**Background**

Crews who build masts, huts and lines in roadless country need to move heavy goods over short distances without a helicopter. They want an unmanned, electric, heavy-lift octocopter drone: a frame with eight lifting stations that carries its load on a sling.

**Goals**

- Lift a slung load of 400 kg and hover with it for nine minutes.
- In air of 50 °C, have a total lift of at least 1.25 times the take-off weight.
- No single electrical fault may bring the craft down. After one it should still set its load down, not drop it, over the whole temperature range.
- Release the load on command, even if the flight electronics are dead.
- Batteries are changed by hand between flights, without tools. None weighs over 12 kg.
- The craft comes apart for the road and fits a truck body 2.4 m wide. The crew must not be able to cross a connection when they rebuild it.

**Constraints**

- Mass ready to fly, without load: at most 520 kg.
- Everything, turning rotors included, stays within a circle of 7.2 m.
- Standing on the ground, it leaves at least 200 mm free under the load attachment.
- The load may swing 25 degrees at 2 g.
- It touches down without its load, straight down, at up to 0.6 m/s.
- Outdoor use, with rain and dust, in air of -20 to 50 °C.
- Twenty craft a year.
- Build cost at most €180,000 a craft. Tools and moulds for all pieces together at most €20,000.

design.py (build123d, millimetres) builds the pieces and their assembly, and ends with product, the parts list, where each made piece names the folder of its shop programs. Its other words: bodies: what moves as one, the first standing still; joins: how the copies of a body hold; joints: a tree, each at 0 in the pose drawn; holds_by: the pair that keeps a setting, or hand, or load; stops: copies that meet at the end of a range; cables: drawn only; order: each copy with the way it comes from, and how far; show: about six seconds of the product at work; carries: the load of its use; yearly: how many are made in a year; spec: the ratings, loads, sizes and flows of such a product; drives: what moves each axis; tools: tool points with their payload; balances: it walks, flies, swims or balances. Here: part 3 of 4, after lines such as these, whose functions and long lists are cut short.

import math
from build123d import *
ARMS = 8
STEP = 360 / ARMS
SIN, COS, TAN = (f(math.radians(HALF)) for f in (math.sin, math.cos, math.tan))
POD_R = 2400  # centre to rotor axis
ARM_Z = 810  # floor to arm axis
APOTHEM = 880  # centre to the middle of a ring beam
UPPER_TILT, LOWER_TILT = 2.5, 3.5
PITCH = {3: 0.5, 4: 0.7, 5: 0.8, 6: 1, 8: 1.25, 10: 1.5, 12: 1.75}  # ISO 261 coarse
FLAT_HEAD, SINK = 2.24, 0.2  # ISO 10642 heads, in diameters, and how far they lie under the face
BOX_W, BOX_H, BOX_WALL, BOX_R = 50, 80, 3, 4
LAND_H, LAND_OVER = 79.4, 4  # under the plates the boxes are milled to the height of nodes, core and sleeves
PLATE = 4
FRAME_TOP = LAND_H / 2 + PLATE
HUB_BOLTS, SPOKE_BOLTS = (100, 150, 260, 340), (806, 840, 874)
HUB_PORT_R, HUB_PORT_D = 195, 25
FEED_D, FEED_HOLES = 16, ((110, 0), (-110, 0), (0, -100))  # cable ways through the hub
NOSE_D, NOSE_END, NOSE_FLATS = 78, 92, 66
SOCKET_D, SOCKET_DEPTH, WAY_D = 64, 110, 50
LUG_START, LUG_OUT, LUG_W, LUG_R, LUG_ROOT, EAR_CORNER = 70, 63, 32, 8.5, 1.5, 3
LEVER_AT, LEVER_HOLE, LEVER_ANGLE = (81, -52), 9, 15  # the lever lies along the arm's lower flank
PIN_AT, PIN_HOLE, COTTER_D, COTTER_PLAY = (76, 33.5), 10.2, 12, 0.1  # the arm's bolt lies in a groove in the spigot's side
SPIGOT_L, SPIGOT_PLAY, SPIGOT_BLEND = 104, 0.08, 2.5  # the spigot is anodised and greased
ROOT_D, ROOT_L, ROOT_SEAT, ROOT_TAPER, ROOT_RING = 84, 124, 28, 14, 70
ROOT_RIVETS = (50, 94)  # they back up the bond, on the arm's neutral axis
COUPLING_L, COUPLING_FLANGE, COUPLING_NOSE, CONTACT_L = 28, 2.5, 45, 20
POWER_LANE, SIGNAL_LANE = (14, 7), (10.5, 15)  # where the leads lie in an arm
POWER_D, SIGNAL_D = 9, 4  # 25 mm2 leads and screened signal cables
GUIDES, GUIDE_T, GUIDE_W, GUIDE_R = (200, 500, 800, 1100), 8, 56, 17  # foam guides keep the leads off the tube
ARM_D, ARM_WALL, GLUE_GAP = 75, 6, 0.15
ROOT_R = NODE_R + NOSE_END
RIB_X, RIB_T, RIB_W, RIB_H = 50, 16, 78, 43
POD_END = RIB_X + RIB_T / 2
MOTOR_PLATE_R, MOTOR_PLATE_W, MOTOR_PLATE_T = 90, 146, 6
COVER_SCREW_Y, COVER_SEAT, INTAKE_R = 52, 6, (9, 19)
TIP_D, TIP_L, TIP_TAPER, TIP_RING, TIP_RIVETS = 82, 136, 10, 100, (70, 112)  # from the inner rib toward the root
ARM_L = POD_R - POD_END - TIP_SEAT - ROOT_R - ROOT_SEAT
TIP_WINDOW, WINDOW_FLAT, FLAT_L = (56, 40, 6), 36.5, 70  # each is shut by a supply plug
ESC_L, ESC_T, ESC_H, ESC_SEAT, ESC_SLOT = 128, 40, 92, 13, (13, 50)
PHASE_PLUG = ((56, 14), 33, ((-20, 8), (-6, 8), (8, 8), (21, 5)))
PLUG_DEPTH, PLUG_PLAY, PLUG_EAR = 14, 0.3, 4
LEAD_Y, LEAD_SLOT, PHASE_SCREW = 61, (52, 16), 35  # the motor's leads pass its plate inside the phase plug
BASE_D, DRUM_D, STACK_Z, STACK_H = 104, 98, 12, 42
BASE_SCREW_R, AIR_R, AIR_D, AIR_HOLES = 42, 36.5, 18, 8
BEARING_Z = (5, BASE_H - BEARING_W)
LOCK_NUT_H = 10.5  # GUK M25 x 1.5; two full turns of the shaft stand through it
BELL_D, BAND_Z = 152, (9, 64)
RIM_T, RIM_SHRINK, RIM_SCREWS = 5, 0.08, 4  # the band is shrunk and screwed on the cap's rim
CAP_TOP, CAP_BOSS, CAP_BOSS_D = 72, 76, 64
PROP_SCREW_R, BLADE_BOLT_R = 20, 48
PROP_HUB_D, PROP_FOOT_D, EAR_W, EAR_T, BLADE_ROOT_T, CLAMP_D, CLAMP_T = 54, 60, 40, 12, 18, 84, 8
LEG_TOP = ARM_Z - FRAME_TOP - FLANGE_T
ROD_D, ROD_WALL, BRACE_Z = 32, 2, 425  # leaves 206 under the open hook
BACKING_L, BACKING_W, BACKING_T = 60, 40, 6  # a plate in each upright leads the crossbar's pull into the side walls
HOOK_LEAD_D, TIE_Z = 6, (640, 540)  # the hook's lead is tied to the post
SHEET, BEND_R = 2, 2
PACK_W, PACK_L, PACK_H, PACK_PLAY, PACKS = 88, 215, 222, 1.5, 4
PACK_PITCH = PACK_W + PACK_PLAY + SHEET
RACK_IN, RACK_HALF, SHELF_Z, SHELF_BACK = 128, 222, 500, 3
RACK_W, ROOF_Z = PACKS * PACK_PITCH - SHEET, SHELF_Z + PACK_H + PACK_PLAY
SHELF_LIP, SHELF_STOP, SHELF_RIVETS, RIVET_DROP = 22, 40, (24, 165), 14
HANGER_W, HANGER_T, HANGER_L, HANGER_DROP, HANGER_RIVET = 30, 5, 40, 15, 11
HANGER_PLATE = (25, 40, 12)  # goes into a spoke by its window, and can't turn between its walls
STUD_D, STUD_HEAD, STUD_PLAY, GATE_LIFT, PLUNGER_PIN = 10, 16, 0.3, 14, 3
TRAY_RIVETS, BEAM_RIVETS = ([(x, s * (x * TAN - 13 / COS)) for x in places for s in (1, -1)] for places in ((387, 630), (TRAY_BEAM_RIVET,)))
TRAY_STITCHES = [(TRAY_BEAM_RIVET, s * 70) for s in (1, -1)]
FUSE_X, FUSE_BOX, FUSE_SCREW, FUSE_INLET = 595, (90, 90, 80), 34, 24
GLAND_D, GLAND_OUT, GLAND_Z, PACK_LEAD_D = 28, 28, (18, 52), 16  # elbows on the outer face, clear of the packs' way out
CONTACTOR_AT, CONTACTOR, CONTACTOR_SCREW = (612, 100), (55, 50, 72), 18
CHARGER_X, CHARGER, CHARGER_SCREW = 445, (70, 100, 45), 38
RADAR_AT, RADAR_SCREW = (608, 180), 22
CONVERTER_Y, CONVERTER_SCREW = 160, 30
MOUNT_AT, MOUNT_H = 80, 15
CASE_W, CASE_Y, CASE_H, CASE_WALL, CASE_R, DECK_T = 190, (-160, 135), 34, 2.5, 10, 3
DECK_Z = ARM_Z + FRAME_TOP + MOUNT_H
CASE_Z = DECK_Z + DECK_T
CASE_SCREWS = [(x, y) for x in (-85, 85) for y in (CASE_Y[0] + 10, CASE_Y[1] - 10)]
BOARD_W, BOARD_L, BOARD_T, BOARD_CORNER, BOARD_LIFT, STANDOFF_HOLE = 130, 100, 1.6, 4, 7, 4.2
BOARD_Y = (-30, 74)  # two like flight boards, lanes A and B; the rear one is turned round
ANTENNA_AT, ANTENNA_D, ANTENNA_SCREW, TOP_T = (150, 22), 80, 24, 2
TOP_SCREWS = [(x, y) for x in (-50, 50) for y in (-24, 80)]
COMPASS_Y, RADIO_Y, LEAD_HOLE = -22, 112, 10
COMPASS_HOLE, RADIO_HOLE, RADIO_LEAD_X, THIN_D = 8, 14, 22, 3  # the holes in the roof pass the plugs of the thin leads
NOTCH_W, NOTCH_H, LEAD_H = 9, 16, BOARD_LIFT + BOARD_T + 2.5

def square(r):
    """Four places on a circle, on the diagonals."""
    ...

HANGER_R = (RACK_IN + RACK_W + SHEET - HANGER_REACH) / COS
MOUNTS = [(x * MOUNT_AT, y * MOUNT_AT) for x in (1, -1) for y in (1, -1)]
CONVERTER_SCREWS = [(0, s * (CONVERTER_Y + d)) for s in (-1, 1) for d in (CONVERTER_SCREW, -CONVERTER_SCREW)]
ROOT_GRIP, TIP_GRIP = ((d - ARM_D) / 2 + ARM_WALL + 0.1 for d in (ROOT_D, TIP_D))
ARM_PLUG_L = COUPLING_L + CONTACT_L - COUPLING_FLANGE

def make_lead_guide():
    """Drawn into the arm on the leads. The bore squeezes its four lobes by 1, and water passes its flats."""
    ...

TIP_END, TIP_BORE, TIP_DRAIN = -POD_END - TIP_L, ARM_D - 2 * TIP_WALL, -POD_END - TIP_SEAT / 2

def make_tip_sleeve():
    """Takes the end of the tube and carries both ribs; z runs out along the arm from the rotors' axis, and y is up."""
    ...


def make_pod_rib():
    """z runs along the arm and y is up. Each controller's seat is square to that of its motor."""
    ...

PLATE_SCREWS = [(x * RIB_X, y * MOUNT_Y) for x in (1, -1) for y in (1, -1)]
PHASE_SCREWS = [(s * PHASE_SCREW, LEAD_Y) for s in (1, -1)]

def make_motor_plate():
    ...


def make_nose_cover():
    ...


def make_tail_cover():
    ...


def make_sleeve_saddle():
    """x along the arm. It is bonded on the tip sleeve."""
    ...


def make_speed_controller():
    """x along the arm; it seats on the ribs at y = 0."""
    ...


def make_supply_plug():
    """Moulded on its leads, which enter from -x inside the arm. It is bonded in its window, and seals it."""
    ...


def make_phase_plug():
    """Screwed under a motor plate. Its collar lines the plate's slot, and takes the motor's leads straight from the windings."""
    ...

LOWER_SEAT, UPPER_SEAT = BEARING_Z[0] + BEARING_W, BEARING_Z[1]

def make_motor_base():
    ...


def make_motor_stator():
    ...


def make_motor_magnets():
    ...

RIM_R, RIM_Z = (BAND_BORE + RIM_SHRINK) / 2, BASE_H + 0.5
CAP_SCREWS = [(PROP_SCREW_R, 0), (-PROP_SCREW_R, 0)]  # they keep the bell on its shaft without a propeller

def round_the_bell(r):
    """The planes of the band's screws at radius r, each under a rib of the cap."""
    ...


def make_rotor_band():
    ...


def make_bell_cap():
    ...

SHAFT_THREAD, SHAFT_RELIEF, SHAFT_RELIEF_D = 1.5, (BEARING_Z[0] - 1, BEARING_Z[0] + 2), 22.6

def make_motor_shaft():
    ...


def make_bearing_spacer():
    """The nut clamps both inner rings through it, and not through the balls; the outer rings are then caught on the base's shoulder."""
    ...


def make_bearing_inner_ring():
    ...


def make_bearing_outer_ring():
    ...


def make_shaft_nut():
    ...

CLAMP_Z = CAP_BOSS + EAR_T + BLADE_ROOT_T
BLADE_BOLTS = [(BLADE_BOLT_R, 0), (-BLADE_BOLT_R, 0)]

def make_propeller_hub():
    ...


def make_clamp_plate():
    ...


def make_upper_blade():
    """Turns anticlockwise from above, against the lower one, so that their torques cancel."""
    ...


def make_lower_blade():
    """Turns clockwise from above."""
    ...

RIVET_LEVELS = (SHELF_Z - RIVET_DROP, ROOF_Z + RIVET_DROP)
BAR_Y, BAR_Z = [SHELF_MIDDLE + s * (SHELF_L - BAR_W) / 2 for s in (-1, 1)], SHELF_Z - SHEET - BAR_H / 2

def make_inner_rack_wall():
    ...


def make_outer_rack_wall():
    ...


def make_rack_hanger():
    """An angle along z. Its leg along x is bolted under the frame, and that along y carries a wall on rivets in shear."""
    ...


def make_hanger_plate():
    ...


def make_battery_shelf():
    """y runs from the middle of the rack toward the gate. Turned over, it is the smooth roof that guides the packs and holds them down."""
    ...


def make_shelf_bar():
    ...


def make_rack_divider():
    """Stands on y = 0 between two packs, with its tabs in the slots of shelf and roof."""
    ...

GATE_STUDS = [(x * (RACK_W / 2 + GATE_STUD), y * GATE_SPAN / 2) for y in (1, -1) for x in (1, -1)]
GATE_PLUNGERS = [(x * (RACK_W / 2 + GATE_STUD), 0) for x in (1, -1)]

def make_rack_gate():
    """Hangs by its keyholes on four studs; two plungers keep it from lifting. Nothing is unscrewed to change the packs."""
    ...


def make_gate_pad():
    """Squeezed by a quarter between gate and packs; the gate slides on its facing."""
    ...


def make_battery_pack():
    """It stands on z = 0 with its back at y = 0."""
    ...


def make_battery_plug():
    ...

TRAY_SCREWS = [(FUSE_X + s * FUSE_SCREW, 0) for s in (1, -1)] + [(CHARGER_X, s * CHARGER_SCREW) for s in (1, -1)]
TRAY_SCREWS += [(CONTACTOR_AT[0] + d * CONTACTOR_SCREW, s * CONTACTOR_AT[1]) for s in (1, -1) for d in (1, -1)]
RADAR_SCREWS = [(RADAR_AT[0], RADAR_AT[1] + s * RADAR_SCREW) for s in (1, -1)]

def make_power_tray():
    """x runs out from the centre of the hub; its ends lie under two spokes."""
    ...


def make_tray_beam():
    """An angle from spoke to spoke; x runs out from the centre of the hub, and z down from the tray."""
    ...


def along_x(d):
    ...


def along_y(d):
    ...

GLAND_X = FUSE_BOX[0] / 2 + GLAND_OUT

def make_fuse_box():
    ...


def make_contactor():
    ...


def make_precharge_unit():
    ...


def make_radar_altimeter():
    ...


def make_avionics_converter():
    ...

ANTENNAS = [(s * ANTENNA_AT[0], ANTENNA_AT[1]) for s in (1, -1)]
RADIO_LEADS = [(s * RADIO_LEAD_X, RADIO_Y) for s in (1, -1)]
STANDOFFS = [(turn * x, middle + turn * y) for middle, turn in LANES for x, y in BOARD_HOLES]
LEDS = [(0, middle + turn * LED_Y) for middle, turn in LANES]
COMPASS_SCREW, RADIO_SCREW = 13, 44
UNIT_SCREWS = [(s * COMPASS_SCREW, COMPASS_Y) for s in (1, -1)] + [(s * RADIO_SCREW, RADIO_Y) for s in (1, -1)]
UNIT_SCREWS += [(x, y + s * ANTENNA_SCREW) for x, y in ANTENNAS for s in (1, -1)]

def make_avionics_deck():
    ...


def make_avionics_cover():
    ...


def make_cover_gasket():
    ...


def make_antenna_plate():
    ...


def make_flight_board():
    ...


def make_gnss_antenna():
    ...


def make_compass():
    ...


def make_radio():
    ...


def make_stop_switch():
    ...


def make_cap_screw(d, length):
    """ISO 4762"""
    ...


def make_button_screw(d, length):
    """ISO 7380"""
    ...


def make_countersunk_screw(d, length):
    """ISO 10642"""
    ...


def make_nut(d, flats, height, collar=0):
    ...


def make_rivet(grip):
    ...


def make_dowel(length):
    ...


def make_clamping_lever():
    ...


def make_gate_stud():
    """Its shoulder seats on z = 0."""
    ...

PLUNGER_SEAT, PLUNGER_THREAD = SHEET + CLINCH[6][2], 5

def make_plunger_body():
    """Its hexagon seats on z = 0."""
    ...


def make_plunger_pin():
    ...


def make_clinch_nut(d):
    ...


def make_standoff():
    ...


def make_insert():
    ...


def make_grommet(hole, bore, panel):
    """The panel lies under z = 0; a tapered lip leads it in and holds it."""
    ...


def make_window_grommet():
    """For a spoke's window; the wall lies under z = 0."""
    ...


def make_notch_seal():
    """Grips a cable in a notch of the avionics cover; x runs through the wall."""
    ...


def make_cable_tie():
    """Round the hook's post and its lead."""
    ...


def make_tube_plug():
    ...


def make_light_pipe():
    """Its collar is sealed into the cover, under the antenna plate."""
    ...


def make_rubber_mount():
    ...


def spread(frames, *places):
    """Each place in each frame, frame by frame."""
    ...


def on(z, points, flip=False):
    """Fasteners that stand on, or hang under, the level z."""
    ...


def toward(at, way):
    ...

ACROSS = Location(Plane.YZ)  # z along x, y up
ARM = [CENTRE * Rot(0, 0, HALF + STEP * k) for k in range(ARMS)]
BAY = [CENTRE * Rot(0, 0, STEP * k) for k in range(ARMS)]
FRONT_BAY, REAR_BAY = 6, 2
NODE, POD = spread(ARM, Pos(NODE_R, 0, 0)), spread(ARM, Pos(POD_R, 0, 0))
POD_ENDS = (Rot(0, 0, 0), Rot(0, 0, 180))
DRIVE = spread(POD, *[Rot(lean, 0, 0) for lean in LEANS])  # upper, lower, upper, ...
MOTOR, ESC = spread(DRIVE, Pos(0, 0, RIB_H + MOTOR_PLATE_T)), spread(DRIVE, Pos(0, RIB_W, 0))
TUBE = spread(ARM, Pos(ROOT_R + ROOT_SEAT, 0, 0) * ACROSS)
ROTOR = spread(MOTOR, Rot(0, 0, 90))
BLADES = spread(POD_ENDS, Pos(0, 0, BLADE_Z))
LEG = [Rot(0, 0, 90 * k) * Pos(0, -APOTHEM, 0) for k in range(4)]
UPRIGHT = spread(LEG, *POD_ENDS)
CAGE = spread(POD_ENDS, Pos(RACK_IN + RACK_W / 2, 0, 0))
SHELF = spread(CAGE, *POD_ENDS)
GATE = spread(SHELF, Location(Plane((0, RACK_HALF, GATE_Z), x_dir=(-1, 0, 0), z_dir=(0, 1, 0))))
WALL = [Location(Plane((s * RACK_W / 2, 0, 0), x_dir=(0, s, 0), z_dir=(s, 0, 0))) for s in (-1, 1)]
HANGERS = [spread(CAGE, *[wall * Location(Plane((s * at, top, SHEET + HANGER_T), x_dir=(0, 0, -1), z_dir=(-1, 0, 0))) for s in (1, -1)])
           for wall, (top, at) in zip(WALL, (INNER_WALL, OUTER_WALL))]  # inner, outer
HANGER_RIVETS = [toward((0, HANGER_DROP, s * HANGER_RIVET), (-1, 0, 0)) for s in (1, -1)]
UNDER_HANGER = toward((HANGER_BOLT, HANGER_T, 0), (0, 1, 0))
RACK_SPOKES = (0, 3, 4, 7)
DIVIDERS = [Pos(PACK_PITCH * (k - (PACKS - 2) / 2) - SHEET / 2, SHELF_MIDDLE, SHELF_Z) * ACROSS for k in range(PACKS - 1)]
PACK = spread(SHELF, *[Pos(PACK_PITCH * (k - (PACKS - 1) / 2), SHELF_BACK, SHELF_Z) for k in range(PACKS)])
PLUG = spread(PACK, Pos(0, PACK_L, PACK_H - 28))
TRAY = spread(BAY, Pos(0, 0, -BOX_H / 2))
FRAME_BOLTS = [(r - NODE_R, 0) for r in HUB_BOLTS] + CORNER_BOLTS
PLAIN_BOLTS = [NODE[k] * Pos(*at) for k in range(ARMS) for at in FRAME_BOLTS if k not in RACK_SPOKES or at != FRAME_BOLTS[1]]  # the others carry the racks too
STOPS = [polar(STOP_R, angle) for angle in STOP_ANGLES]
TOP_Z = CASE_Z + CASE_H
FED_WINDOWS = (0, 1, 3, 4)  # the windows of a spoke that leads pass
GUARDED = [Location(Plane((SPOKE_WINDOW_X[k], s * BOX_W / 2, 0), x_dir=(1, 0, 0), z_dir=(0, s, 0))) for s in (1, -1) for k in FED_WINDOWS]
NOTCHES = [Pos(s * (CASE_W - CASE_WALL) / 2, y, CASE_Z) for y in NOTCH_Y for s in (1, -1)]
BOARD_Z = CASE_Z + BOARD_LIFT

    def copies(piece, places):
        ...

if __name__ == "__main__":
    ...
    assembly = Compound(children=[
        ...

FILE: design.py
        *copies(make_lead_guide(), spread(TUBE, *[Pos(0, 0, z) for z in GUIDES])),  # Lead guide
        *copies(make_rivet(ROOT_GRIP), spread(ARM, *[toward((ROOT_R + x, s * ROOT_D / 2, 0), (0, s, 0)) for s in (1, -1) for x in ROOT_RIVETS])),  # Root rivet
        *copies(make_button_screw(10, 80), spread(NODE, *on(NOSE_FLATS / 2, [PIN_AT]))),  # Arm bolt
        *copies(make_nut(10, 16, 8.4, 3), spread(NODE, *on(-NOSE_FLATS / 2, [PIN_AT], True))),  # Arm nut
        *copies(make_clamping_lever(), spread(NODE, Location(Plane.XZ.offset(LUG_W / 2)) * Pos(*LEVER_AT) * Rot(0, 0, LEVER_ANGLE))),  # Clamping lever
        *copies(make_pod_rib(), spread(POD, Pos(-RIB_X, 0, 0) * ACROSS, Pos(RIB_X, 0, 0) * ACROSS)),  # Pod rib
        *copies(make_dowel(8), spread(POD, *[Rot(UPPER_TILT, 0, 0) * Pos(x, 0, TIP_BORE / 2 + 0.3) for x in (-RIB_X, RIB_X)])),  # Rib dowel
        *copies(make_tip_sleeve(), spread(POD, ACROSS)),  # Tip sleeve
        *copies(make_rivet(TIP_GRIP), spread(POD, *[toward((-POD_END - x, s * TIP_D / 2, 0), (0, s, 0)) for s in (1, -1) for x in TIP_RIVETS])),  # Tip rivet
        *copies(make_supply_plug(), DRIVE),  # Supply plug
        *copies(make_tube_plug(), spread(POD, Pos(POD_END, 0, 0) * ACROSS)),  # Tube plug
        *copies(make_nose_cover(), POD),  # Nose cover
        *copies(make_tail_cover(), spread(POD, POD_ENDS[1])),  # Tail cover
        *copies(make_sleeve_saddle(), spread(POD, Pos(TIP_END + TIP_TAPER, 0, 0))),  # Sleeve saddle
        *copies(make_cap_screw(4, 16), spread(spread(POD, *POD_ENDS), *[toward((POD_END + COVER_SEAT, y, 0), (1, 0, 0)) for y in (COVER_SCREW_Y, -COVER_SCREW_Y)])),  # Cover screw, nylon patch
        *copies(make_speed_controller(), ESC),  # Speed controller
        *copies(make_cap_screw(6, 25), spread(ESC, *[toward((x, ESC_SEAT, 0), (0, 1, 0)) for x in (RIB_X, -RIB_X)])),  # Controller screw, thread lock

        *copies(make_motor_plate(), spread(MOTOR, Pos(0, 0, -MOTOR_PLATE_T))),  # Motor plate
        *copies(make_cap_screw(6, 16), spread(MOTOR, *on(0, PLATE_SCREWS))),  # Plate screw, thread lock
        *copies(make_cap_screw(6, 16), spread(MOTOR, *on(-MOTOR_PLATE_T, square(BASE_SCREW_R), True))),  # Base screw, thread lock
        *copies(make_phase_plug(), DRIVE),  # Phase plug
        *copies(make_button_screw(4, 10), spread(DRIVE, *on(RIB_H - PLUG_EAR, PHASE_SCREWS, True))),  # Phase plug screw, nylon patch
        *copies(make_motor_base(), MOTOR),  # Motor base
        *copies(make_motor_stator(), MOTOR),  # Motor stator
        *copies(make_bearing_outer_ring(), spread(MOTOR, *[Pos(0, 0, z) for z in BEARING_Z])),  # Bearing outer ring
        *copies(make_bearing_inner_ring(), spread(MOTOR, *[Pos(0, 0, z) for z in BEARING_Z])),  # Bearing inner ring
        *copies(make_bearing_spacer(), spread(MOTOR, Pos(0, 0, LOWER_SEAT))),  # Bearing spacer
        *copies(make_motor_shaft(), ROTOR),  # Motor shaft
        *copies(make_shaft_nut(), spread(ROTOR, Pos(0, 0, BEARING_Z[0]))),  # Shaft lock nut
        *copies(make_bell_cap(), ROTOR),  # Bell cap
        *copies(make_rotor_band(), ROTOR),  # Rotor band
        *copies(make_countersunk_screw(4, 16), spread(ROTOR, *on(CAP_BOSS - SINK, CAP_SCREWS))),  # Bell screw, thread lock
        *copies(make_countersunk_screw(3, 8), spread(ROTOR, *map(Location, round_the_bell(BELL_D / 2 - SINK)))),  # Band screw, thread lock
        *copies(make_motor_magnets(), ROTOR),  # Motor rotor magnets
        *copies(make_propeller_hub(), spread(ROTOR, Pos(0, 0, CAP_BOSS))),  # Propeller hub
        *copies(make_upper_blade(), spread(ROTOR[::2], *BLADES)),  # Upper propeller blade
        *copies(make_lower_blade(), spread(ROTOR[1::2], *BLADES)),  # Lower propeller blade
        *copies(make_clamp_plate(), spread(ROTOR, Pos(0, 0, CLAMP_Z))),  # Clamp plate
        *copies(make_cap_screw(6, 55), spread(ROTOR, *on(CLAMP_Z + CLAMP_T, square(PROP_SCREW_R)))),  # Hub screw, thread lock
        *copies(make_cap_screw(10, 40), spread(ROTOR, *on(CLAMP_Z + CLAMP_T, BLADE_BOLTS))),  # Blade bolt, thread lock

        *copies(make_power_tray(), spread(TRAY, Pos(0, 0, -SHEET))),  # Power tray
        *copies(make_rivet(SHEET + BOX_WALL), spread(TRAY, *on(-SHEET, TRAY_RIVETS, True))),  # Tray rivet
        *copies(make_tray_beam(), spread(TRAY, Pos(0, 0, -SHEET) * Rot(180, 0, 0))),  # Tray beam
        *copies(make_rivet(2 * SHEET), spread(TRAY, *on(-2 * SHEET, TRAY_STITCHES, True))),  # Stitch rivet
        *copies(make_rivet(2 * SHEET + BOX_WALL), spread(TRAY, *on(-2 * SHEET, BEAM_RIVETS, True))),  # Beam rivet
        *copies(make_fuse_box(), spread(TRAY, Pos(FUSE_X, 0, 0))),  # Fuse box
        *copies(make_contactor(), spread(TRAY, *[Pos(CONTACTOR_AT[0], s * CONTACTOR_AT[1], 0) for s in (1, -1)])),  # Contactor
        *copies(make_precharge_unit(), spread(TRAY, Pos(CHARGER_X, 0, 0))),  # Precharge unit
        *copies(make_button_screw(5, 10), spread(TRAY, *on(-SHEET, TRAY_SCREWS, True))),  # Tray screw, thread lock
        TRAY[FRONT_BAY] * Pos(*RADAR_AT, -SHEET) * Rot(180, 0, 0) * make_radar_altimeter(),  # Radar altimeter-1
        *copies(make_button_screw(5, 10), spread([TRAY[FRONT_BAY]], *on(0, RADAR_SCREWS))),  # Radar screw, nylon patch
        *copies(make_inner_rack_wall(), spread(CAGE, WALL[0])),  # Inner rack wall
        *copies(make_outer_rack_wall(), spread(CAGE, WALL[1])),  # Outer rack wall
        *copies(make_rack_hanger(), HANGERS[0] + HANGERS[1]),  # Rack hanger
        *copies(make_rivet(HANGER_T + SHEET), spread(HANGERS[0], *HANGER_RIVETS)),  # Inner wall rivet
        *copies(make_rivet(HANGER_T + SHEET), spread(HANGERS[1], *HANGER_RIVETS)),  # Outer wall rivet
        *copies(make_cap_screw(8, 110), [ARM[k] * Pos(HUB_BOLTS[1], 0, FRAME_TOP) for k in RACK_SPOKES]),  # Hanger bolt
        *copies(make_nut(8, 13, 6.8, 2.4), spread(HANGERS[0], UNDER_HANGER)),  # Hanger nut
        *copies(make_hanger_plate(), [ARM[k] * Pos(HANGER_R, 0, BOX_WALL - BOX_H / 2) for k in RACK_SPOKES]),  # Hanger plate
        *copies(make_cap_screw(8, 20), spread(HANGERS[1], UNDER_HANGER)),  # Hanger screw, thread lock
        *copies(make_battery_shelf(), spread(SHELF, Pos(0, 0, SHELF_Z - SHEET)) + spread(SHELF, Pos(0, 0, ROOF_Z + SHEET) * Rot(0, 180, 0))),  # Battery shelf
        *copies(make_rivet(2 * SHEET), spread(SHELF, *[toward((s * (RACK_W / 2 + SHEET), y, z), (s, 0, 0)) for z in RIVET_LEVELS for s in (1, -1) for y in SHELF_RIVETS])),  # Shelf rivet
        *copies(make_shelf_bar(), spread(SHELF, *[Pos(0, y, BAR_Z) for y in BAR_Y])),  # Shelf bar
        *copies(make_button_screw(5, 10), spread(SHELF, *[toward((s * (RACK_W / 2 + SHEET), y, BAR_Z), (s, 0, 0)) for s in (1, -1) for y in BAR_Y])),  # Bar screw, thread lock
        *copies(make_rack_divider(), spread(SHELF, *DIVIDERS)),  # Rack divider
        *copies(make_clinch_nut(6), spread(GATE, *on(-SHEET, GATE_STUDS, True))),  # Gate clinch nut
        *copies(make_gate_stud(), spread(GATE, *on(0, GATE_STUDS))),  # Gate stud, thread lock
        *copies(make_battery_pack(), PACK),  # Battery pack
        *copies(make_battery_plug(), PLUG),  # Battery plug
        *copies(make_rack_gate(), GATE),  # Rack gate
        *copies(make_gate_pad(), GATE),  # Gate pad
        *copies(make_clinch_nut(6), spread(GATE, *on(SHEET, GATE_PLUNGERS))),  # Plunger clinch nut
        *copies(make_plunger_body(), spread(GATE, *on(PLUNGER_SEAT, GATE_PLUNGERS))),  # Gate plunger, thread lock
        *copies(make_plunger_pin(), spread(GATE, *on(PLUNGER_SEAT, GATE_PLUNGERS))),  # Gate plunger pin

        *copies(make_avionics_converter(), on(ARM_Z - FRAME_TOP, along_y(CONVERTER_Y), True)),  # Avionics converter
        *copies(make_button_screw(4, 10), on(ARM_Z - FRAME_TOP - 4, CONVERTER_SCREWS, True)),  # Converter screw, thread lock
        *copies(make_stop_switch(), on(ARM_Z + FRAME_TOP, STOPS)),  # Stop switch
        *copies(make_nut(22, 26, 2.5), on(ARM_Z + LAND_H / 2, STOPS, True)),  # Stop switch nut
        *copies(make_grommet(HUB_PORT_D, 19, FRAME_TOP - BOX_H / 2 + BOX_WALL), spread(ARM, Pos(HUB_PORT_R, 0, FRAME_TOP))),  # Port grommet
        *copies(make_grommet(FEED_D, 10, PLATE), on(ARM_Z + FRAME_TOP, FEED_HOLES) + on(ARM_Z - FRAME_TOP, FEED_HOLES, True)),  # Feed grommet
        Pos(*FEED_HOLES[2], CASE_Z) * make_grommet(FEED_D, 12, DECK_T),  # Deck grommet-1
        *copies(make_window_grommet(), spread(ARM, *GUARDED)),  # Window grommet
        *copies(make_notch_seal(), NOTCHES),  # Lead seal
        *copies(make_cable_tie(), [Pos(0, 0, z) for z in TIE_Z]),  # Cable tie
        *copies(make_rubber_mount(), on(ARM_Z + FRAME_TOP, MOUNTS)),  # Vibration mount
        Pos(0, 0, DECK_Z) * make_avionics_deck(),  # Avionics deck-1
        *copies(make_nut(4, 7, 3.2, 1.8), on(CASE_Z, MOUNTS)),  # Mount nut
        *copies(make_clinch_nut(4), on(DECK_Z, CASE_SCREWS, True)),  # Deck clinch nut
        *copies(make_standoff(), on(DECK_Z, STANDOFFS)),  # Board standoff
        *copies(make_flight_board(), [Pos(0, y, BOARD_Z) * end for y, end in zip(BOARD_Y, POD_ENDS)]),  # Flight board
        *copies(make_button_screw(3, 6), on(BOARD_Z + BOARD_T, STANDOFFS)),  # Board screw, thread lock
        Pos(0, 0, CASE_Z) * make_cover_gasket(),  # Cover gasket-1
        Pos(0, 0, CASE_Z) * make_avionics_cover(),  # Avionics cover-1
        Pos(0, COMPASS_Y, TOP_Z) * make_grommet(COMPASS_HOLE, THIN_D, CASE_WALL),  # Compass seal-1
        *copies(make_grommet(RADIO_HOLE, THIN_D, CASE_WALL), on(TOP_Z, RADIO_LEADS)),  # Radio seal
        *copies(make_button_screw(4, 40), on(TOP_Z, CASE_SCREWS)),  # Case screw, nylon patch
        *copies(make_insert(), on(TOP_Z, TOP_SCREWS)),  # Cover insert
        *copies(make_light_pipe(), on(TOP_Z, LEDS)),  # Light pipe
        Pos(0, 0, TOP_Z) * make_antenna_plate(),  # Antenna plate-1
        *copies(make_button_screw(4, 8), on(TOP_Z + TOP_T, TOP_SCREWS)),  # Antenna plate screw, nylon patch
        *copies(make_gnss_antenna(), on(TOP_Z + TOP_T, ANTENNAS)),  # GNSS antenna
        Pos(0, COMPASS_Y, TOP_Z + TOP_T) * make_compass(),  # Compass-1
        Pos(0, RADIO_Y, TOP_Z + TOP_T) * make_radio(),  # Radio-1
        *copies(make_button_screw(4, 8), on(TOP_Z, UNIT_SCREWS, True)),  # Sensor screw, nylon patch
    ])


# ---------------------------------------------------------------- product

BLACK = "black anodised"
AL6061, AL7075, AL5052 = "aluminium 6061-T6", "aluminium 7075-T6", "aluminium 5052-H32"
S235, CRMO, RUBBER, FOAM = "mild steel S235", "alloy steel 42CrMo4", "rubber EPDM", "foam"
MADE = {
    AL6061: ["Spoke", "Ring beam", "Side beam", "Right leg socket", "Left leg socket", "Leg hoop", "Leg doubler", "Skid", "Foot bar", "Crossbar",
             "Crossbar plug", "Crossbar plate", "Tee clamp", "Brace", "Pod rib", "Tip sleeve", "Motor base", "Bell cap", "Tray beam", "Rack hanger", "Hanger plate", "Shelf bar"],
    AL7075: ["Lower hub plate", "Upper hub plate", "Hub core", "Corner plate", "Crush sleeve", "Upper brace plate", "Lower brace plate",
             "Hook post", "Foot spacer", "Brace spacer", "Root sleeve", "Motor plate", "Bearing spacer", "Propeller hub", "Clamp plate"],
    "aluminium 7075-T73": ["Corner node"],  # its clamp keeps it in tension, where T6 is prone to stress corrosion
    AL5052: ["Power tray", "Inner rack wall", "Outer rack wall", "Battery shelf", "Rack divider", "Rack gate", "Avionics deck", "Antenna plate"],
    "PA12": ["Nose cover", "Tail cover", "Sleeve saddle", "Avionics cover"],
    S235: ["Rotor band"],
    CRMO: ["Motor shaft"],
    "FR4": ["Flight board"],
    RUBBER: ["Foot pad"],
    FOAM: ["Lead guide"],
}
FINISH = {"Antenna plate": "aluminium", "Rotor band": "#1c1d20 paint", "Flight board": "green", "Motor shaft": "nickel", "Nose cover": "#202124 plastic",
          "Tail cover": "#202124 plastic", "Sleeve saddle": "#202124 plastic", "Avionics cover": "#3a3c40 plastic", "Foot pad": "black rubber", "Lead guide": "black rubber"}
STANDARD = {
    "ISO4762 M12x110": ["Post screw, thread lock"], "ISO4762 M10x40": ["Blade bolt, thread lock"], "ISO4762 M8x110": ["Hanger bolt"],
    "ISO4762 M8x100": ["Frame bolt", "Node bolt, thread lock"], "ISO4762 M8x30": ["Hook screw, thread lock"], "ISO4762 M8x20": ["Hanger screw, thread lock"],
    "ISO4762 M6x60": ["Tee bolt"], "ISO4762 M6x55": ["Foot screw, thread lock", "Hub screw, thread lock"], "ISO4762 M6x25": ["Controller screw, thread lock"],
    "ISO4762 M6x20": ["Tee screw, thread lock", "Crossbar screw, thread lock"], "ISO4762 M6x16": ["Plate screw, thread lock", "Base screw, thread lock"],
    "ISO4762 M4x16": ["Cover screw, nylon patch"],
    "ISO7380 M10x80": ["Arm bolt"], "ISO7380 M8x80": ["Leg bolt"], "ISO7380 M6x55": ["Brace bolt"],
    "ISO7380 M5x10": ["Tray screw, thread lock", "Bar screw, thread lock", "Radar screw, nylon patch"], "ISO7380 M4x40": ["Case screw, nylon patch"],
    "ISO7380 M4x10": ["Converter screw, thread lock", "Phase plug screw, nylon patch"],
    "ISO7380 M4x8": ["Antenna plate screw, nylon patch", "Sensor screw, nylon patch"], "ISO7380 M3x6": ["Board screw, thread lock"],
    "ISO10642 M4x16": ["Bell screw, thread lock"], "ISO10642 M3x8": ["Band screw, thread lock"],
    "ISO7040 M10": ["Arm nut"], "ISO7040 M8": ["Frame nut", "Leg nut", "Hanger nut"], "ISO7040 M6": ["Tee nut", "Brace nut"],
    "ISO10511 M4": ["Mount nut"],
}


def thread(d, start, end, male=False, pitch=None):
    return {"male": male, "d": d, "pitch": pitch or PITCH[d], "from": list(start), "to": list(end)}


def taps(places, d, depth):
    return [thread(d, (*at, 0), (*at, depth)) for at in places]


def bought(what, material, finish, grams, *threads):
    return {"bought": what, "material": material, "finish": finish, "grams": grams, **({"threads": list(threads)} if threads else {})}


MOTOR_KIT = "frameless brushless outrunner motor 138 x 42, 36 slots, 42 poles, 36 KV, 100 V, 162 A, 260 A peak, with Hall sensors and thermistor"
HOOK_UNIT = "cargo release hook 1500 kg with latched load beam and load cell, 24 V 60 W solenoid, second winding with its own capacitor, hand release"
PLUNGER = "index plunger M6, pin 3, travel 4, with rest position"
RIVET = bought("sealed aluminium blind rivet 4.8 x 9.5, grip 3.5 to 5, dome head, black", "aluminium AlMg3.5", BLACK, 1.3) | {"set": True}
STEEL_RIVET = bought("steel blind rivet 4.8 x 12, dome, zinc steel, grip 6 to 8", "zinc steel", "blackened steel", 2.3) | {"set": True}
ARM_RIVET = bought("sealed stainless steel blind rivet 4.8 x 16, dome head, grip 9 to 11, set wet", "stainless steel 304", "blackened steel", 2.9) | {"set": True}
pieces = {name: {"folder": name.lower().replace(" ", "_"), "material": material, "finish": FINISH.get(name, BLACK)} for material, names in MADE.items() for name in names}
# Screws are of class 10.9 and nuts of class 10.
pieces |= {name: {"bought": size, "material": CRMO, "finish": "black zinc flake"} for size, names in STANDARD.items() for name in names}
pieces |= {
    "Rib dowel": {"bought": "ISO2338 6x8"},
    "Arm key": {"bought": "ISO2338 6x12"},
    "Socket key": {"bought": "ISO2338 6x18"},
    # The bearings are 6005-2RS/C4: the fits take 0.015 of their play, and 0.023 in frost
    "Bearing outer ring": {"bought": "BEARING 6005"},
    "Bearing inner ring": {"bought": "BEARING 6005"},
    "Gate clinch nut": {"bought": "CLINCH M6"},
    "Plunger clinch nut": {"bought": "CLINCH M6"},
    "Deck clinch nut": {"bought": "CLINCH M4"},
    "Board standoff": {"bought": "STANDOFF M3x10"},
    "Cover insert": {"bought": "INSERT M4x8"},
    **{name: RIVET for name in ("Tray rivet", "Stitch rivet", "Shelf rivet", "Doubler rivet")},
    **{name: STEEL_RIVET for name in ("Inner wall rivet", "Outer wall rivet", "Beam rivet")},
    **{name: ARM_RIVET for name in ("Root rivet", "Tip rivet")},
    "Arm tube": bought(f"roll-wrapped high-modulus carbon torque tube {ARM_D} x {ARM_WALL}, {ARM_L} long, G 44 GPa, E 85 GPa", "carbon fibre", "#25262a plastic", 2630),
    "Motor stator": bought(MOTOR_KIT, "copper", "copper", 2500),
    "Motor rotor magnets": bought(MOTOR_KIT, "neodymium", "nickel", 390),
    "Shaft lock nut": bought("self-locking bearing nut GUK M25x1.5", "steel", "zinc steel", 45, thread(25, (0, 0, 0), (0, 0, -LOCK_NUT_H), pitch=SHAFT_THREAD)),
    "Upper propeller blade": bought("carbon-epoxy propeller blade 65 x 24 inch, anticlockwise, of a balanced pair", "carbon fibre", "#25262a plastic", 460),
    "Lower propeller blade": bought("carbon-epoxy propeller blade 65 x 26 inch, clockwise, of a balanced pair", "carbon fibre", "#25262a plastic", 460),
    "Speed controller": bought("brushless speed controller 14-24S 100 V, 240 A, 300 A peak, two CAN inputs, potted, with sealed blind-mate sockets", "aluminium", BLACK, 870),
    "Supply plug": bought("right-angle blind-mate plug, keyed and sealed, 2 x 240 A and a shielded dual CAN way, floating contacts", "PBT-GF30", "black plastic", 150),
    "Phase plug": bought("right-angle blind-mate plug, keyed and sealed, 3 x 240 A and a sensor way, floating contacts", "PBT-GF30", "black plastic", 90),
    "Clamping lever": bought("adjustable clamping lever M8 x 30, lever 78 mm, stud with nylon patch", "zinc", "black paint", 135, thread(8, (0, 0, 0), (0, 0, -30), True)),
    "Cargo hook case": bought(HOOK_UNIT, "aluminium", BLACK, 2900),
    "Cargo hook": bought(HOOK_UNIT, "stainless steel", "stainless steel", 420),
    "Battery pack": bought("lithium battery pack 24S 89 V 22 Ah, 10C, 15C peak, with 200 A fuse, protection board, thermistors, cell warming and CAN", "aluminium", "#232427 plastic", 10000),
    "Battery plug": bought("keyed and latching two-pole battery plug 240 A, 360 A peak, with pre-charge pin and two data pins", "PA6", "black plastic", 70),
    "Gate pad": bought("self-adhesive soft EPDM foam strip 12 x 5.5, faced with PTFE film", "foam", "black rubber", 5),
    "Fuse box": bought("twin fuse box 2 x 175 A 125 V DC with two 5 A auxiliary fuses, current sensors and two elbow cable glands", "PBT-GF30", "#2c2d31 plastic", 450,
                       *taps(along_x(FUSE_SCREW), 5, 10)),
    "Contactor": bought("sealed DC contactor 250 A 450 V, 24 V coil with economiser, 3.8 A to close", "PBT-GF30", "black plastic", 340, *taps(along_x(CONTACTOR_SCREW), 5, 10)),
    "Precharge unit": bought("two-channel pre-charge unit 100 V with 24 V 5 A coil supply, latching coil drivers, two run inputs and two isolated CAN repeaters",
                             "aluminium", BLACK, 270, *taps(along_y(CHARGER_SCREW), 5, 10)),
    "Radar altimeter": bought("radar altimeter 24 GHz, CAN, 24 V 2 W", "PC", "black plastic", 95, *taps(along_y(RADAR_SCREW), 5, 10)),
    "Avionics converter": bought("isolated DC-DC converter 60-110 V to 24 V 200 W", "aluminium", BLACK, 260),
    "Stop switch": bought("latching mushroom stop switch 22 mm, 24 V 10 A, two normally closed contacts", "PA6", "#f09020 plastic", 60, thread(22, (0, 0, 0), (0, 0, -14), True, 1)),
    "Stop switch nut": bought("hex lock nut M22x1, 26 across flats, 2.5 high", "brass", "nickel", 4.7, thread(22, (0, 0, 0), (0, 0, 2.5), pitch=1)),
    "Vibration mount": bought("silicone gel mount 15 x 15 M4, two stainless studs 10 mm, 3 N/mm", "stainless steel", "black rubber", 8,
                              thread(4, (0, 0, 0), (0, 0, -10), True), thread(4, (0, 0, MOUNT_H), (0, 0, MOUNT_H + 10), True)),
    "Port grommet": bought("push-in rubber grommet for a 25 mm hole, 25 x 19, 7 mm panel", "rubber", "black rubber", 3.4) | {"flexible": True},
    "Feed grommet": bought("push-in rubber grommet for a 16 mm hole, 16 x 10, 4 mm panel", "rubber", "black rubber", 1.7) | {"flexible": True},
    "Deck grommet": bought("push-in rubber grommet for a 16 mm hole, 16 x 12, 3 mm panel", "rubber", "black rubber", 1.6) | {"flexible": True},
    "Window grommet": bought("push-in rubber grommet for a 36 x 28 mm window, 3 mm panel", "rubber", "black rubber", 2.4) | {"flexible": True},
    "Lead seal": bought("split slide-in cable grommet for a 9 x 16 notch, cable 4 mm", "rubber", "black rubber", 1),
    "Compass seal": bought("split push-in rubber grommet for an 8 mm hole, 8 x 3, 2.5 mm panel", "rubber", "black rubber", 0.6) | {"flexible": True},
    "Radio seal": bought("split push-in rubber grommet for a 14 mm hole, 14 x 3, 2.5 mm panel", "rubber", "black rubber", 1.5) | {"flexible": True},
    "Cover gasket": bought("self-adhesive closed-cell EPDM foam tape 5 x 1.5", "foam", "black rubber", 1.2),
    "Cable tie": bought("cable tie 4.8 x 250, UV-stabilised nylon, 220 N", "PA6", "black plastic", 1.7) | {"flexible": True},
    "Arm socket": bought("blind-mate socket insert 50 mm, keyed, 4 x 240 A and two shielded dual CAN ways, touch-proof", "PBT-GF30", "black plastic", 135),
    "Arm plug": bought("blind-mate plug insert 50 mm, keyed, 4 x 240 A and two shielded dual CAN ways, shrouded floating pins, potted", "PBT-GF30", "black plastic", 150),
    "Tube plug": bought("tube end plug for tube dia. 75 x 3", "polyethylene", "black plastic", 19),
    "Light pipe": bought("light pipe 3 x 25 with collar", "PC", "clear", 0.2),
    "Gate stud, thread lock": bought("low-head shoulder screw 10 x 2.3, M6 x 8, head 16", "stainless steel 303", "blackened steel", 8, thread(6, (0, 0, 0), (0, 0, -8), True)),
    "Gate plunger, thread lock": bought(PLUNGER, "stainless steel 303", "blackened steel", 8, thread(6, (0, 0, 0), (0, 0, -PLUNGER_THREAD), True)),
    "Gate plunger pin": bought(PLUNGER, "stainless steel 303", "black plastic", 5),
    "GNSS antenna": bought("GNSS antenna with RTK receiver and magnetometer, 5 V 1 W", "ASA", "#c9a77c plastic", 90, *taps(along_y(ANTENNA_SCREW), 4, 8)),
    "Compass": bought("three-axis compass module, 5 V", "ASA", "#8d8f93 plastic", 15, *taps(along_x(COMPASS_SCREW), 4, 8)),
    "Radio": bought("telemetry and control radio with two isolated ports, each with a cut-off contact, and a jettison contact, 24 V 6 W, with built-in lithium-titanate back-up battery 3 Wh", "ASA", "#c2452a plastic", 190, *taps(along_x(RADIO_SCREW), 4, 8)),
}


def of(name, k=0, each=1):
    """The copies of a piece in the k-th arm, motor or leg."""
    return [f"{name}-{k * each + i + 1}" for i in range(each)]


def one(name, k=0):
    return of(name, k)[0]


def every(name, count):
    return of(name, 0, count)


def point(frame, *at):
    return [round(v, 3) for v in (frame * Pos(*at)).position]


def way(frame, *along):
    return [round(v, 6) for v in ((frame * Pos(*along)).position - frame.position).normalized()]


MOTORS = range(2 * ARMS)
ROTOR_NAMES = [f"{'lower' if m % 2 else 'upper'} rotor {m // 2 + 1}" for m in MOTORS]
BLADE_COPIES = [of("Lower propeller blade" if m % 2 else "Upper propeller blade", m // 2, 2) for m in MOTORS]
TURNING = {"Motor shaft": 1, "Shaft lock nut": 1, "Bearing inner ring": 2, "Bearing spacer": 1, "Bell cap": 1, "Rotor band": 1, "Motor rotor magnets": 1, "Propeller hub": 1,
           "Bell screw, thread lock": len(CAP_SCREWS), "Band screw, thread lock": RIM_SCREWS, "Clamp plate": 1, "Hub screw, thread lock": 4, "Blade bolt, thread lock": 2}
bodies = {"frame": ["Lower hub plate-1"], "hook": ["Cargo hook-1"]}
bodies |= {ROTOR_NAMES[m]: [c for name, each in TURNING.items() for c in of(name, m, each)] + BLADE_COPIES[m] for m in MOTORS}


def pairs(a, b, how, count, each=1):
    """Joins each copies of a to one copy of b, count times."""
    return [[c, one(b, k), how] for k in range(count) for c in of(a, k, each)]


# The mouth of each node is clamped on its arm to take out the play; the arm's bolt is what locks it.
joins = [
    *pairs("Motor stator", "Motor base", "glue", 16), *pairs("Motor rotor magnets", "Rotor band", "glue", 16), *pairs("Rotor band", "Bell cap", "press", 16),
    *pairs("Bearing outer ring", "Motor base", "press", 16, 2),  # with retaining compound, which holds when the hot base lets go
    *pairs("Bearing inner ring", "Motor shaft", "press", 16, 2),
    *pairs("Arm tube", "Root sleeve", "glue", ARMS), *pairs("Tip sleeve", "Arm tube", "glue", ARMS), *pairs("Pod rib", "Tip sleeve", "glue", ARMS, 2),
    *pairs("Supply plug", "Tip sleeve", "glue", ARMS, 2), *pairs("Lead guide", "Arm tube", "press", ARMS, len(GUIDES)), *pairs("Foot pad", "Skid", "glue", 4),
    *pairs("Rib dowel", "Pod rib", "press", 16),  # m6 in H7, drawn line to line, and caught under the motor plate
    *pairs("Arm key", "Corner node", "press", ARMS), *pairs("Socket key", "Corner node", "press", ARMS),  # likewise, under the corner plate
    *pairs("Tube plug", "Tip sleeve", "press", ARMS), *pairs("Sleeve saddle", "Tip sleeve", "glue", ARMS),
    *pairs("Root sleeve", "Corner node", "clamp", ARMS), *pairs("Crossbar plug", "Crossbar", "glue", 4, 2), *pairs("Tee clamp", "Crossbar", "clamp", 4),
    *pairs("Crossbar plate", "Leg hoop", "glue", 4, 2),
    *pairs("Arm socket", "Corner node", "glue", ARMS), *pairs("Arm plug", "Root sleeve", "glue", ARMS),
    *pairs("Cable tie", "Hook post", "tie", 1, len(TIE_Z)), *pairs("Gate pad", "Rack gate", "glue", 4), *pairs("Plunger clinch nut", "Rack gate", "press", 4, 2),
    ["Cover gasket-1", "Avionics deck-1", "glue"], *pairs("Light pipe", "Avionics cover", "glue", 1, len(LEDS)),
    *pairs("Board standoff", "Avionics deck", "press", 1, len(STANDOFFS)), *pairs("Deck clinch nut", "Avionics deck", "press", 1, 4),
    *pairs("Battery pack", "Battery shelf", "rests", 4, PACKS),  # each in a bay of its own, where the gate's pad presses it on the stops of shelf and roof
    *pairs("Battery plug", "Battery pack", "press", 16),  # held by its sprung contacts and its latch, and pulled by hand
    *pairs("Cover insert", "Avionics cover", "press", 1, 4),  # melted in with a hot tip
]
SOCKET_COPIES = [one(name, (k - behind) % 4) for k in range(4) for name, behind in (("Right leg socket", 1), ("Left leg socket", 2))]  # over each upright
joins += [[part, socket, "glue"] for e, socket in enumerate(SOCKET_COPIES) for part in (one("Leg hoop", e // 2), one("Leg doubler", e))]
# The plates are bonded as well as bolted, so that nothing slips in the holes. The frame cures on a flat jig, with a gauge spigot in each node.
BEAM_COPIES = ["Side beam-1", *of("Ring beam", 0, 3), "Side beam-2", *of("Ring beam", 1, 3)]

joins += [[plate, member, "glue"] for plate in ("Lower hub plate-1", "Upper hub plate-1") for member in (*every("Spoke", ARMS), "Hub core-1")]
joins += [[plate, member, "glue"] for k in range(ARMS) for plate in of("Corner plate", k, 2)
          for member in (one("Corner node", k), one("Spoke", k), BEAM_COPIES[k], BEAM_COPIES[(k + 1) % ARMS])]
# The gate's clinch nuts lie by turns toward -x and +x of its shelf.
CLINCHED = {(wall, cage): [of("Gate clinch nut", 2 * cage + end, 4)[(end + side) % 2::2] for end in (0, 1)]
            for cage in (0, 1) for side, wall in enumerate(("Inner rack wall", "Outer rack wall"))}
joins += [[nut, one(wall, cage), "press"] for (wall, cage), ends in CLINCHED.items() for nuts in ends for nut in nuts]

# Order of assembly
WORLD = Location()
ABOVE, BELOW, OUT, IN = (0, 0, 1), (0, 0, -1), (1, 0, 0), (-1, 0, 0)


def put(names, along=None, travel=0, frame=WORLD):
    step = {"put": [names] if isinstance(names, str) else names}
    return step | ({"from": way(frame, *along), "travel": travel} if along else {})


def put_by(name, frame, *moves):
    """Several straight moves, from its place outward."""
    return {"put": [name], "path": [point(Pos(-frame.position) * frame, *move) for move in moves]}


def group(name, *steps):
    return {"group": name, "steps": list(steps)}


def motor_steps(m):
    """The bell is balanced with its magnets, and goes in whole: its shaft runs in the upper bearing before its magnets reach the stator."""
    f, outer, inner = MOTOR[m], of("Bearing outer ring", m, 2), of("Bearing inner ring", m, 2)
    radial = [put(screw, ABOVE, 20, ROTOR[m] * Location(plane)) for screw, plane in zip(of("Band screw, thread lock", m, RIM_SCREWS), round_the_bell(RIM_R))]
    bell = group(f"bell {m + 1}", put(one("Bell cap", m)), put(one("Rotor band", m), BELOW, 20, f), *radial, put(one("Motor shaft", m), BELOW, 90, f),
                 put(of("Bell screw, thread lock", m, len(CAP_SCREWS)), ABOVE, 30, f), put(one("Motor rotor magnets", m), BELOW, 70, f))
    return [group(f"motor {m + 1}", put(one("Motor base", m)), put([outer[0], inner[0]], BELOW, 30, f), put(one("Bearing spacer", m), ABOVE, 50, f),
                  put([outer[1], inner[1]], ABOVE, 30, f), put(one("Motor stator", m), ABOVE, 60, f), put(one("Motor plate", m), BELOW, 20, f),
                  put(of("Base screw, thread lock", m, 4), BELOW, 30, f), put(one("Phase plug", m), BELOW, 20, f), put(of("Phase plug screw, nylon patch", m, 2), BELOW, 30, f),
                  bell, put(f"@bell {m + 1}", ABOVE, 90, f), put(one("Shaft lock nut", m), BELOW, 30, f)),
            put(f"@motor {m + 1}", ABOVE, 40, f), put(of("Plate screw, thread lock", m, 4), ABOVE, 100, f)]


def controller_steps(m):
    return [put(one("Speed controller", m), (0, 1, 0), 60, ESC[m]), put(of("Controller screw, thread lock", m, 2), (0, 1, 0), 60, ESC[m])]


def arm_steps(k):
    """The pod is built whole, and its leads are drawn through the tube with their guides."""
    f, ribs, screws, drives = ARM[k], of("Pod rib", k, 2), of("Cover screw, nylon patch", k, 4), (2 * k, 2 * k + 1)
    rivets = lambda name: [put(of(name, 2 * k + side, 2), (0, s, 0), 30, f) for side, s in enumerate((1, -1))]
    pod = group(f"pod {k + 1}", put(one("Tip sleeve", k)), put(ribs[0], OUT, 130, f), put(ribs[1], OUT, 30, f), put(of("Rib dowel", k, 2), ABOVE, 30, MOTOR[2 * k]),
                *[put(one("Supply plug", m), (0, 1, 0), 50, DRIVE[m]) for m in drives], *[step for m in drives for step in motor_steps(m)],
                *[step for m in drives for step in controller_steps(m)], put(one("Tube plug", k), OUT, 30, f),
                put(one("Nose cover", k), OUT, 60, f), put(screws[:2], OUT, 60, f), put(one("Tail cover", k), IN, TIP_L + 10, f), put(screws[2:], IN, 60, f),
                put(one("Sleeve saddle", k), ABOVE, 10, f))
    return [group(f"arm {k + 1}", put(one("Arm tube", k)), *[put(guide, OUT, ARM_L + 10 - z, f) for guide, z in zip(of("Lead guide", k, len(GUIDES)), GUIDES)],
                  pod, put(f"@pod {k + 1}", OUT, TIP_L, f), *rivets("Tip rivet"), put(one("Root sleeve", k), IN, 130, f), *rivets("Root rivet"), put(one("Arm plug", k), IN, 60, f)),
            put(one("Arm socket", k), OUT, 150, f), put(f"@arm {k + 1}", OUT, 140, f),
            put(one("Arm bolt", k), ABOVE, 110), put(one("Arm nut", k), BELOW, 20), put(one("Clamping lever", k), (0, -1, 0), 40, f)]


def propeller_steps(m):
    """Each rotor is then run, and trimmed to grade G 6.3."""
    f = MOTOR[m]
    return [put(one("Propeller hub", m), ABOVE, 20, f), put(BLADE_COPIES[m], ABOVE, 50, f), put(one("Clamp plate", m), ABOVE, 20, f),
            put(of("Hub screw, thread lock", m, 4) + of("Blade bolt, thread lock", m, 2), ABOVE, 60, f)]


def leg_steps(k):
    """The hoop goes in without its crossbar, so that its ends spring to their sockets by hand."""
    f, ends = LEG[k], (2 * k, 2 * k + 1)
    each_end = lambda name, along, travel: [put(one(name, e), along, travel, UPRIGHT[e]) for e in ends]
    plates = [put_by(one("Crossbar plate", e), UPRIGHT[e], (5, 0, 0), (0, 0, LEG_TOP - BRACE_Z + BACKING_L)) for e in ends]
    return [group(f"leg {k + 1}", put(one("Leg hoop", k)), *plates, put(one("Skid", k), BELOW, 20), put(one("Foot pad", k), BELOW, 20), put(of("Foot spacer", k, 2), ABOVE, 50),
                  put(one("Foot bar", k), ABOVE, 20), put(of("Foot screw, thread lock", k, 2), ABOVE, 70), *each_end("Leg doubler", OUT, 20), *each_end("Doubler rivet", OUT, 40)),
            put(f"@leg {k + 1}", BELOW, 60), *each_end("Leg bolt", OUT, 90), *each_end("Leg nut", IN, 20),
            group(f"crossbar {k + 1}", put(one("Crossbar", k)), *each_end("Crossbar plug", OUT, 40), put(one("Tee clamp", k), OUT, 380, f), put(one("Tee screw, thread lock", k), ABOVE, 40),
                  put(one("Brace", k), (0, 1, 0), 60, f), put(one("Tee bolt", k), OUT, 70, f), put(one("Tee nut", k), IN, 20, f)),
            put(f"@crossbar {k + 1}", (0, -1, 0), APOTHEM, f), *each_end("Crossbar screw, thread lock", OUT, 70)]


def tray_steps(k):
    radar = [put("Radar altimeter-1", BELOW, 40), put(every("Radar screw, nylon patch", 2), ABOVE, 20)] if k == FRONT_BAY else []
    return [group(f"tray {k + 1}", put(one("Power tray", k)), put(one("Tray beam", k), BELOW, 40), put(of("Stitch rivet", k, 2), BELOW, 40),
                  put([one("Fuse box", k), *of("Contactor", k, 2), one("Precharge unit", k)], ABOVE, 40),
                  put(of("Tray screw, thread lock", k, len(TRAY_SCREWS)), BELOW, 30), *radar),
            put(f"@tray {k + 1}", BELOW, 120), put(of("Tray rivet", k, 4) + of("Beam rivet", k, 2), BELOW, 40)]


def wall_steps(wall, cage):
    side = wall.startswith("Outer")
    f, name = CAGE[cage] * WALL[side], f"{wall.lower()} {cage + 1}"
    nuts = [put(pair, (0, -1, 0), 15, SHELF[2 * cage + end]) for end, pair in enumerate(CLINCHED[wall, cage])]
    return [group(name, put(one(wall, cage)), *nuts, put(of("Rack hanger", 2 * side + cage, 2), ABOVE, 40, f), put(of(wall.replace("rack wall", "wall rivet"), cage, 4), ABOVE, 30, f)),
            put(f"@{name}", BELOW, 40)]


def shelf_steps(k):
    """The roof first, then the shelf with its dividers, then its bars."""
    f, rivets, screws = SHELF[k], of("Shelf rivet", k, 8), of("Bar screw, thread lock", k, 4)
    return [put(one("Battery shelf", 4 + k), BELOW, 300), put(rivets[4:6], OUT, 30, f), put(rivets[6:], IN, 30, f),
            group(f"shelf {k + 1}", put(one("Battery shelf", k)), put(of("Rack divider", k, PACKS - 1), ABOVE, 50)),
            put(f"@shelf {k + 1}", BELOW, 300), put(rivets[:2], OUT, 30, f), put(rivets[2:4], IN, 30, f),
            put(of("Shelf bar", k, 2), BELOW, 40), put(screws[:2], OUT, 30, f), put(screws[2:], IN, 30, f), put(of("Gate stud, thread lock", k, 4), ABOVE, 30, GATE[k])]


def battery_steps(k):
    f = GATE[k]
    plungers = [put([body, pin], ABOVE, 30, f) for body, pin in zip(of("Gate plunger, thread lock", k, 2), of("Gate plunger pin", k, 2))]
    return [put(of("Battery pack", k, PACKS), ABOVE, 230, f),
            group(f"gate {k + 1}", put(one("Rack gate", k)), put(of("Plunger clinch nut", k, 2), ABOVE, 20, f), put(one("Gate pad", k), BELOW, 20, f)),
            put_by(f"@gate {k + 1}", f, (0, GATE_LIFT, 0), (0, 0, 40)), *plungers, *[put(plug, ABOVE, 60, f) for plug in of("Battery plug", k, PACKS)]]


CORNER_PLATES = every("Corner plate", 2 * ARMS)
order = [
    put("Lower hub plate-1"), put([*every("Spoke", ARMS), "Hub core-1"], ABOVE, 20), put(CORNER_PLATES[::2], BELOW, 20), put(every("Corner node", ARMS), ABOVE, 90),
    put(every("Arm key", ARMS) + every("Socket key", ARMS), ABOVE, 30), put(every("Ring beam", 6) + every("Side beam", 2), ABOVE, 90),
    put(every("Crush sleeve", ARMS * len(FRAME_BOLTS)), ABOVE, 90), put(["Upper hub plate-1", *CORNER_PLATES[1::2]], ABOVE, 20),
    put(every("Frame bolt", len(PLAIN_BOLTS)) + every("Hanger bolt", 4), ABOVE, 120), put(every("Frame nut", len(PLAIN_BOLTS)), BELOW, 20),
    put(every("Right leg socket", 4) + every("Left leg socket", 4), BELOW, 30), put(every("Node bolt, thread lock", 4 * ARMS), ABOVE, 110),
    put(every("Port grommet", ARMS) + of("Feed grommet", 0, 3), ABOVE, 20), put(of("Feed grommet", 1, 3), BELOW, 20),
    *[put(of("Window grommet", 2 * k + side, len(FED_WINDOWS)), (0, s, 0), 20, ARM[k]) for k in range(ARMS) for side, s in enumerate((1, -1))],
    *[put_by(plate, ARM[k], (0, 0, (BOX_H - HANGER_PLATE[2]) / 2 - BOX_WALL), (0, 60, 0)) for plate, k in zip(every("Hanger plate", 4), RACK_SPOKES)],
    *[step for k in range(ARMS) for step in tray_steps(k)],
    put(every("Avionics converter", 2), BELOW, 30), put(every("Converter screw, thread lock", 4), BELOW, 50),
    put(every("Stop switch", 2), ABOVE, 60), put(every("Stop switch nut", 2), BELOW, 100),
    *[step for wall, cage in CLINCHED for step in wall_steps(wall, cage)], put(every("Hanger nut", 4) + every("Hanger screw, thread lock", 4), BELOW, 30),
    *[step for k in range(4) for step in shelf_steps(k)],
    put("Hook post-1", BELOW, 40), put(every("Post screw, thread lock", 4), ABOVE, 120), put("Upper brace plate-1", BELOW, 50),
    *[step for k in range(4) for step in leg_steps(k)],
    put(every("Brace spacer", 4), BELOW, 50), put("Lower brace plate-1", BELOW, 20), put(every("Brace bolt", 4), BELOW, 70),
    *[put(nut, ABOVE, 20) for nut in every("Brace nut", 4)], put(["Cargo hook case-1", "Cargo hook-1"], BELOW, 40), put(every("Hook screw, thread lock", 4), BELOW, 40),
    put(every("Cable tie", len(TIE_Z))) | {"in_place": "tied"},
    *[step for k in range(ARMS) for step in arm_steps(k)],
    put(every("Vibration mount", 4), ABOVE, 20),
    group("deck", put("Avionics deck-1"), put("Deck grommet-1", ABOVE, 20), put(every("Deck clinch nut", 4), BELOW, 20), put(every("Board standoff", len(STANDOFFS)), BELOW, 20),
          put(every("Flight board", 2), ABOVE, 20), put(every("Board screw, thread lock", len(STANDOFFS)), ABOVE, 20), put("Cover gasket-1", ABOVE, 20)),
    put("@deck", ABOVE, 20), put(every("Mount nut", 4), ABOVE, 30), put(every("Lead seal", len(NOTCHES)), ABOVE, 20),
    # The cover is fitted out first; radio and compass are plugged in on their long leads while it is held over the boards.
    group("cover", put("Avionics cover-1"), put(every("Cover insert", 4), ABOVE, 20), put([*every("Light pipe", len(LEDS)), "Compass seal-1", *every("Radio seal", 2)], ABOVE, 30),
          group("antennas", put("Antenna plate-1"), put([*every("GNSS antenna", 2), "Compass-1", "Radio-1"], ABOVE, 20), put(every("Sensor screw, nylon patch", len(UNIT_SCREWS)), BELOW, 20)),
          put("@antennas", ABOVE, 20), put(every("Antenna plate screw, nylon patch", 4), ABOVE, 40)),
    put("@cover", ABOVE, 40), put(every("Case screw, nylon patch", 4), ABOVE, 50),
    *[step for m in MOTORS for step in propeller_steps(m)],
    *[step for k in range(4) for step in battery_steps(k)],
]


# Cables
def stops(frame, *rows):
    """Places along a cable: x, y, z and the way that it runs there."""
    return [["frame", point(frame, *row[:3]), way(frame, *row[3:])] for row in rows]


def cable(d, through, finish="black rubber"):
    return {"d": d, "finish": finish, "through": through}


def bent(d, *corners):
    """A cable that runs from corner to corner, and rounds each at a little over three times its diameter."""
    corners, radius = [Vector(*corner) for corner in corners], 3.1 * d
    ways = [(b - a).normalized() for a, b in zip(corners, corners[1:])]
    rows = [(*corners[0], *ways[0])]
    for at, a, b in zip(corners[1:], ways, ways[1:]):
        turn, inward = math.radians(a.get_angle(b)), (b - a * a.dot(b)).normalized()
        start, count = at - a * radius * math.tan(turn / 2), math.ceil(turn / 0.4)
        for sin, cos in [(math.sin(turn * k / count), math.cos(turn * k / count)) for k in range(count + 1)]:
            rows.append((*(start + (a * sin + inward * (1 - cos)) * radius), *(a * cos + inward * sin)))
    return cable(d, stops(WORLD, *rows, (*corners[-1], *ways[-1])))


def motor_cables(m):
    """Upper motors are fed from the tray on one side of their arm, lower ones from that on the other."""
    k, s = m // 2, (1, -1)[m % 2]
    tray, t = BAY[(k + (s > 0)) % ARMS], -s

    def feed(d, x, start, z, lane, height):
        """From the tray to the socket in the node, and from the arm's plug straight through the guides to the supply plug."""
        r = (x - lane * SIN) / COS  # where it turns into the spoke
        along = lambda *radii: [point(ARM[k], radius, s * lane, height) for radius in radii]
        return [bent(d, point(tray, x, t * start, z), point(ARM[k], r, s * lane, z), *along(r + 80) * (z != height), *along(ROOT_R - SOCKET_DEPTH - COUPLING_L)),
                bent(d, *along(ROOT_R - SPIGOT_L + ARM_PLUG_L, POD_R - TIP_WINDOW[0] / 2 + GLUE_GAP))]

    def motor_lead(d, x):
        return cable(d, stops(MOTOR[m], *[(x, LEAD_Y - 1, z, 0, 0, -1) for z in (STACK_Z - 5.5, 1)]))

    lane, height = POWER_LANE
    side, inner = FUSE_BOX[1] / 2, CONTACTOR_AT[1] - CONTACTOR[1] / 2
    return [
        cable(POWER_D, stops(tray, (622, t * side, 7, 0, t, 0), (622, t * inner, 7, 0, t, 0))),
        *feed(POWER_D, 622, inner + CONTACTOR[1], height, lane, height), *feed(POWER_D, 560, side, -height, lane, -height),
        *feed(SIGNAL_D, 435, CHARGER[1] / 2, -4, *SIGNAL_LANE),
        cable(THIN_D, stops(tray, (CHARGER_X + CHARGER[0] / 2, t * 35, -28, 1, 0, 0), (CONTACTOR_AT[0] - CONTACTOR[0] / 2, t * CONTACTOR_AT[1], -28, 1, 0, 0))),
        *[motor_lead(7 if d > 5 else THIN_D, x) for x, d in PHASE_PLUG[2]],
    ]


def sensing_cable(tray):
    return cable(5, stops(tray, (CHARGER_X + CHARGER[0] / 2, 0, -20, 1, 0, 0), (FUSE_X - FUSE_BOX[0] / 2, 0, -20, 1, 0, 0)))


def pack_cable(plug):
    """From a pack to a gland of the nearest fuse box that has a way free."""
    x, y, z = point(plug, 0, 32, 0)
    sx, sy, slot = math.copysign(1, x), math.copysign(1, y), int((abs(x) - RACK_IN) // PACK_PITCH)
    angle, side, ahead = ((90, -1, 60), (STEP, 1, 100), (STEP, -1, 60), (0, 1, 56))[slot]
    u, v, _ = point(Rot(0, 0, angle), FUSE_X + GLAND_X, side * FUSE_INLET, 0)
    corners = [(abs(x), abs(y), z), (abs(x), abs(y) + ahead, z), *[(abs(x) + 130, abs(y) + ahead, z)] * (angle == 0), (u, v, z), (u, v, ARM_Z - BOX_H / 2 + GLAND_Z[0])]
    return bent(PACK_LEAD_D, *[(sx * a, sy * b, c) for a, b, c in corners])


LEAD_Z = CASE_Z + LEAD_H
LOW_Z, LOOP_Z = LEAD_Z - 14, LEAD_Z + 10  # along the case, leads lie under those that leave it; inside it, their slack lies under the roof


def leaving(x, y, to, level=LOW_Z):
    """From the side of a board through its notch as far as x, and there round toward to, on another level."""
    return [(math.copysign(BOARD_W / 2, x), y, LEAD_Z), (x, y, LEAD_Z), (x, y + math.copysign(20, to - y), level)]
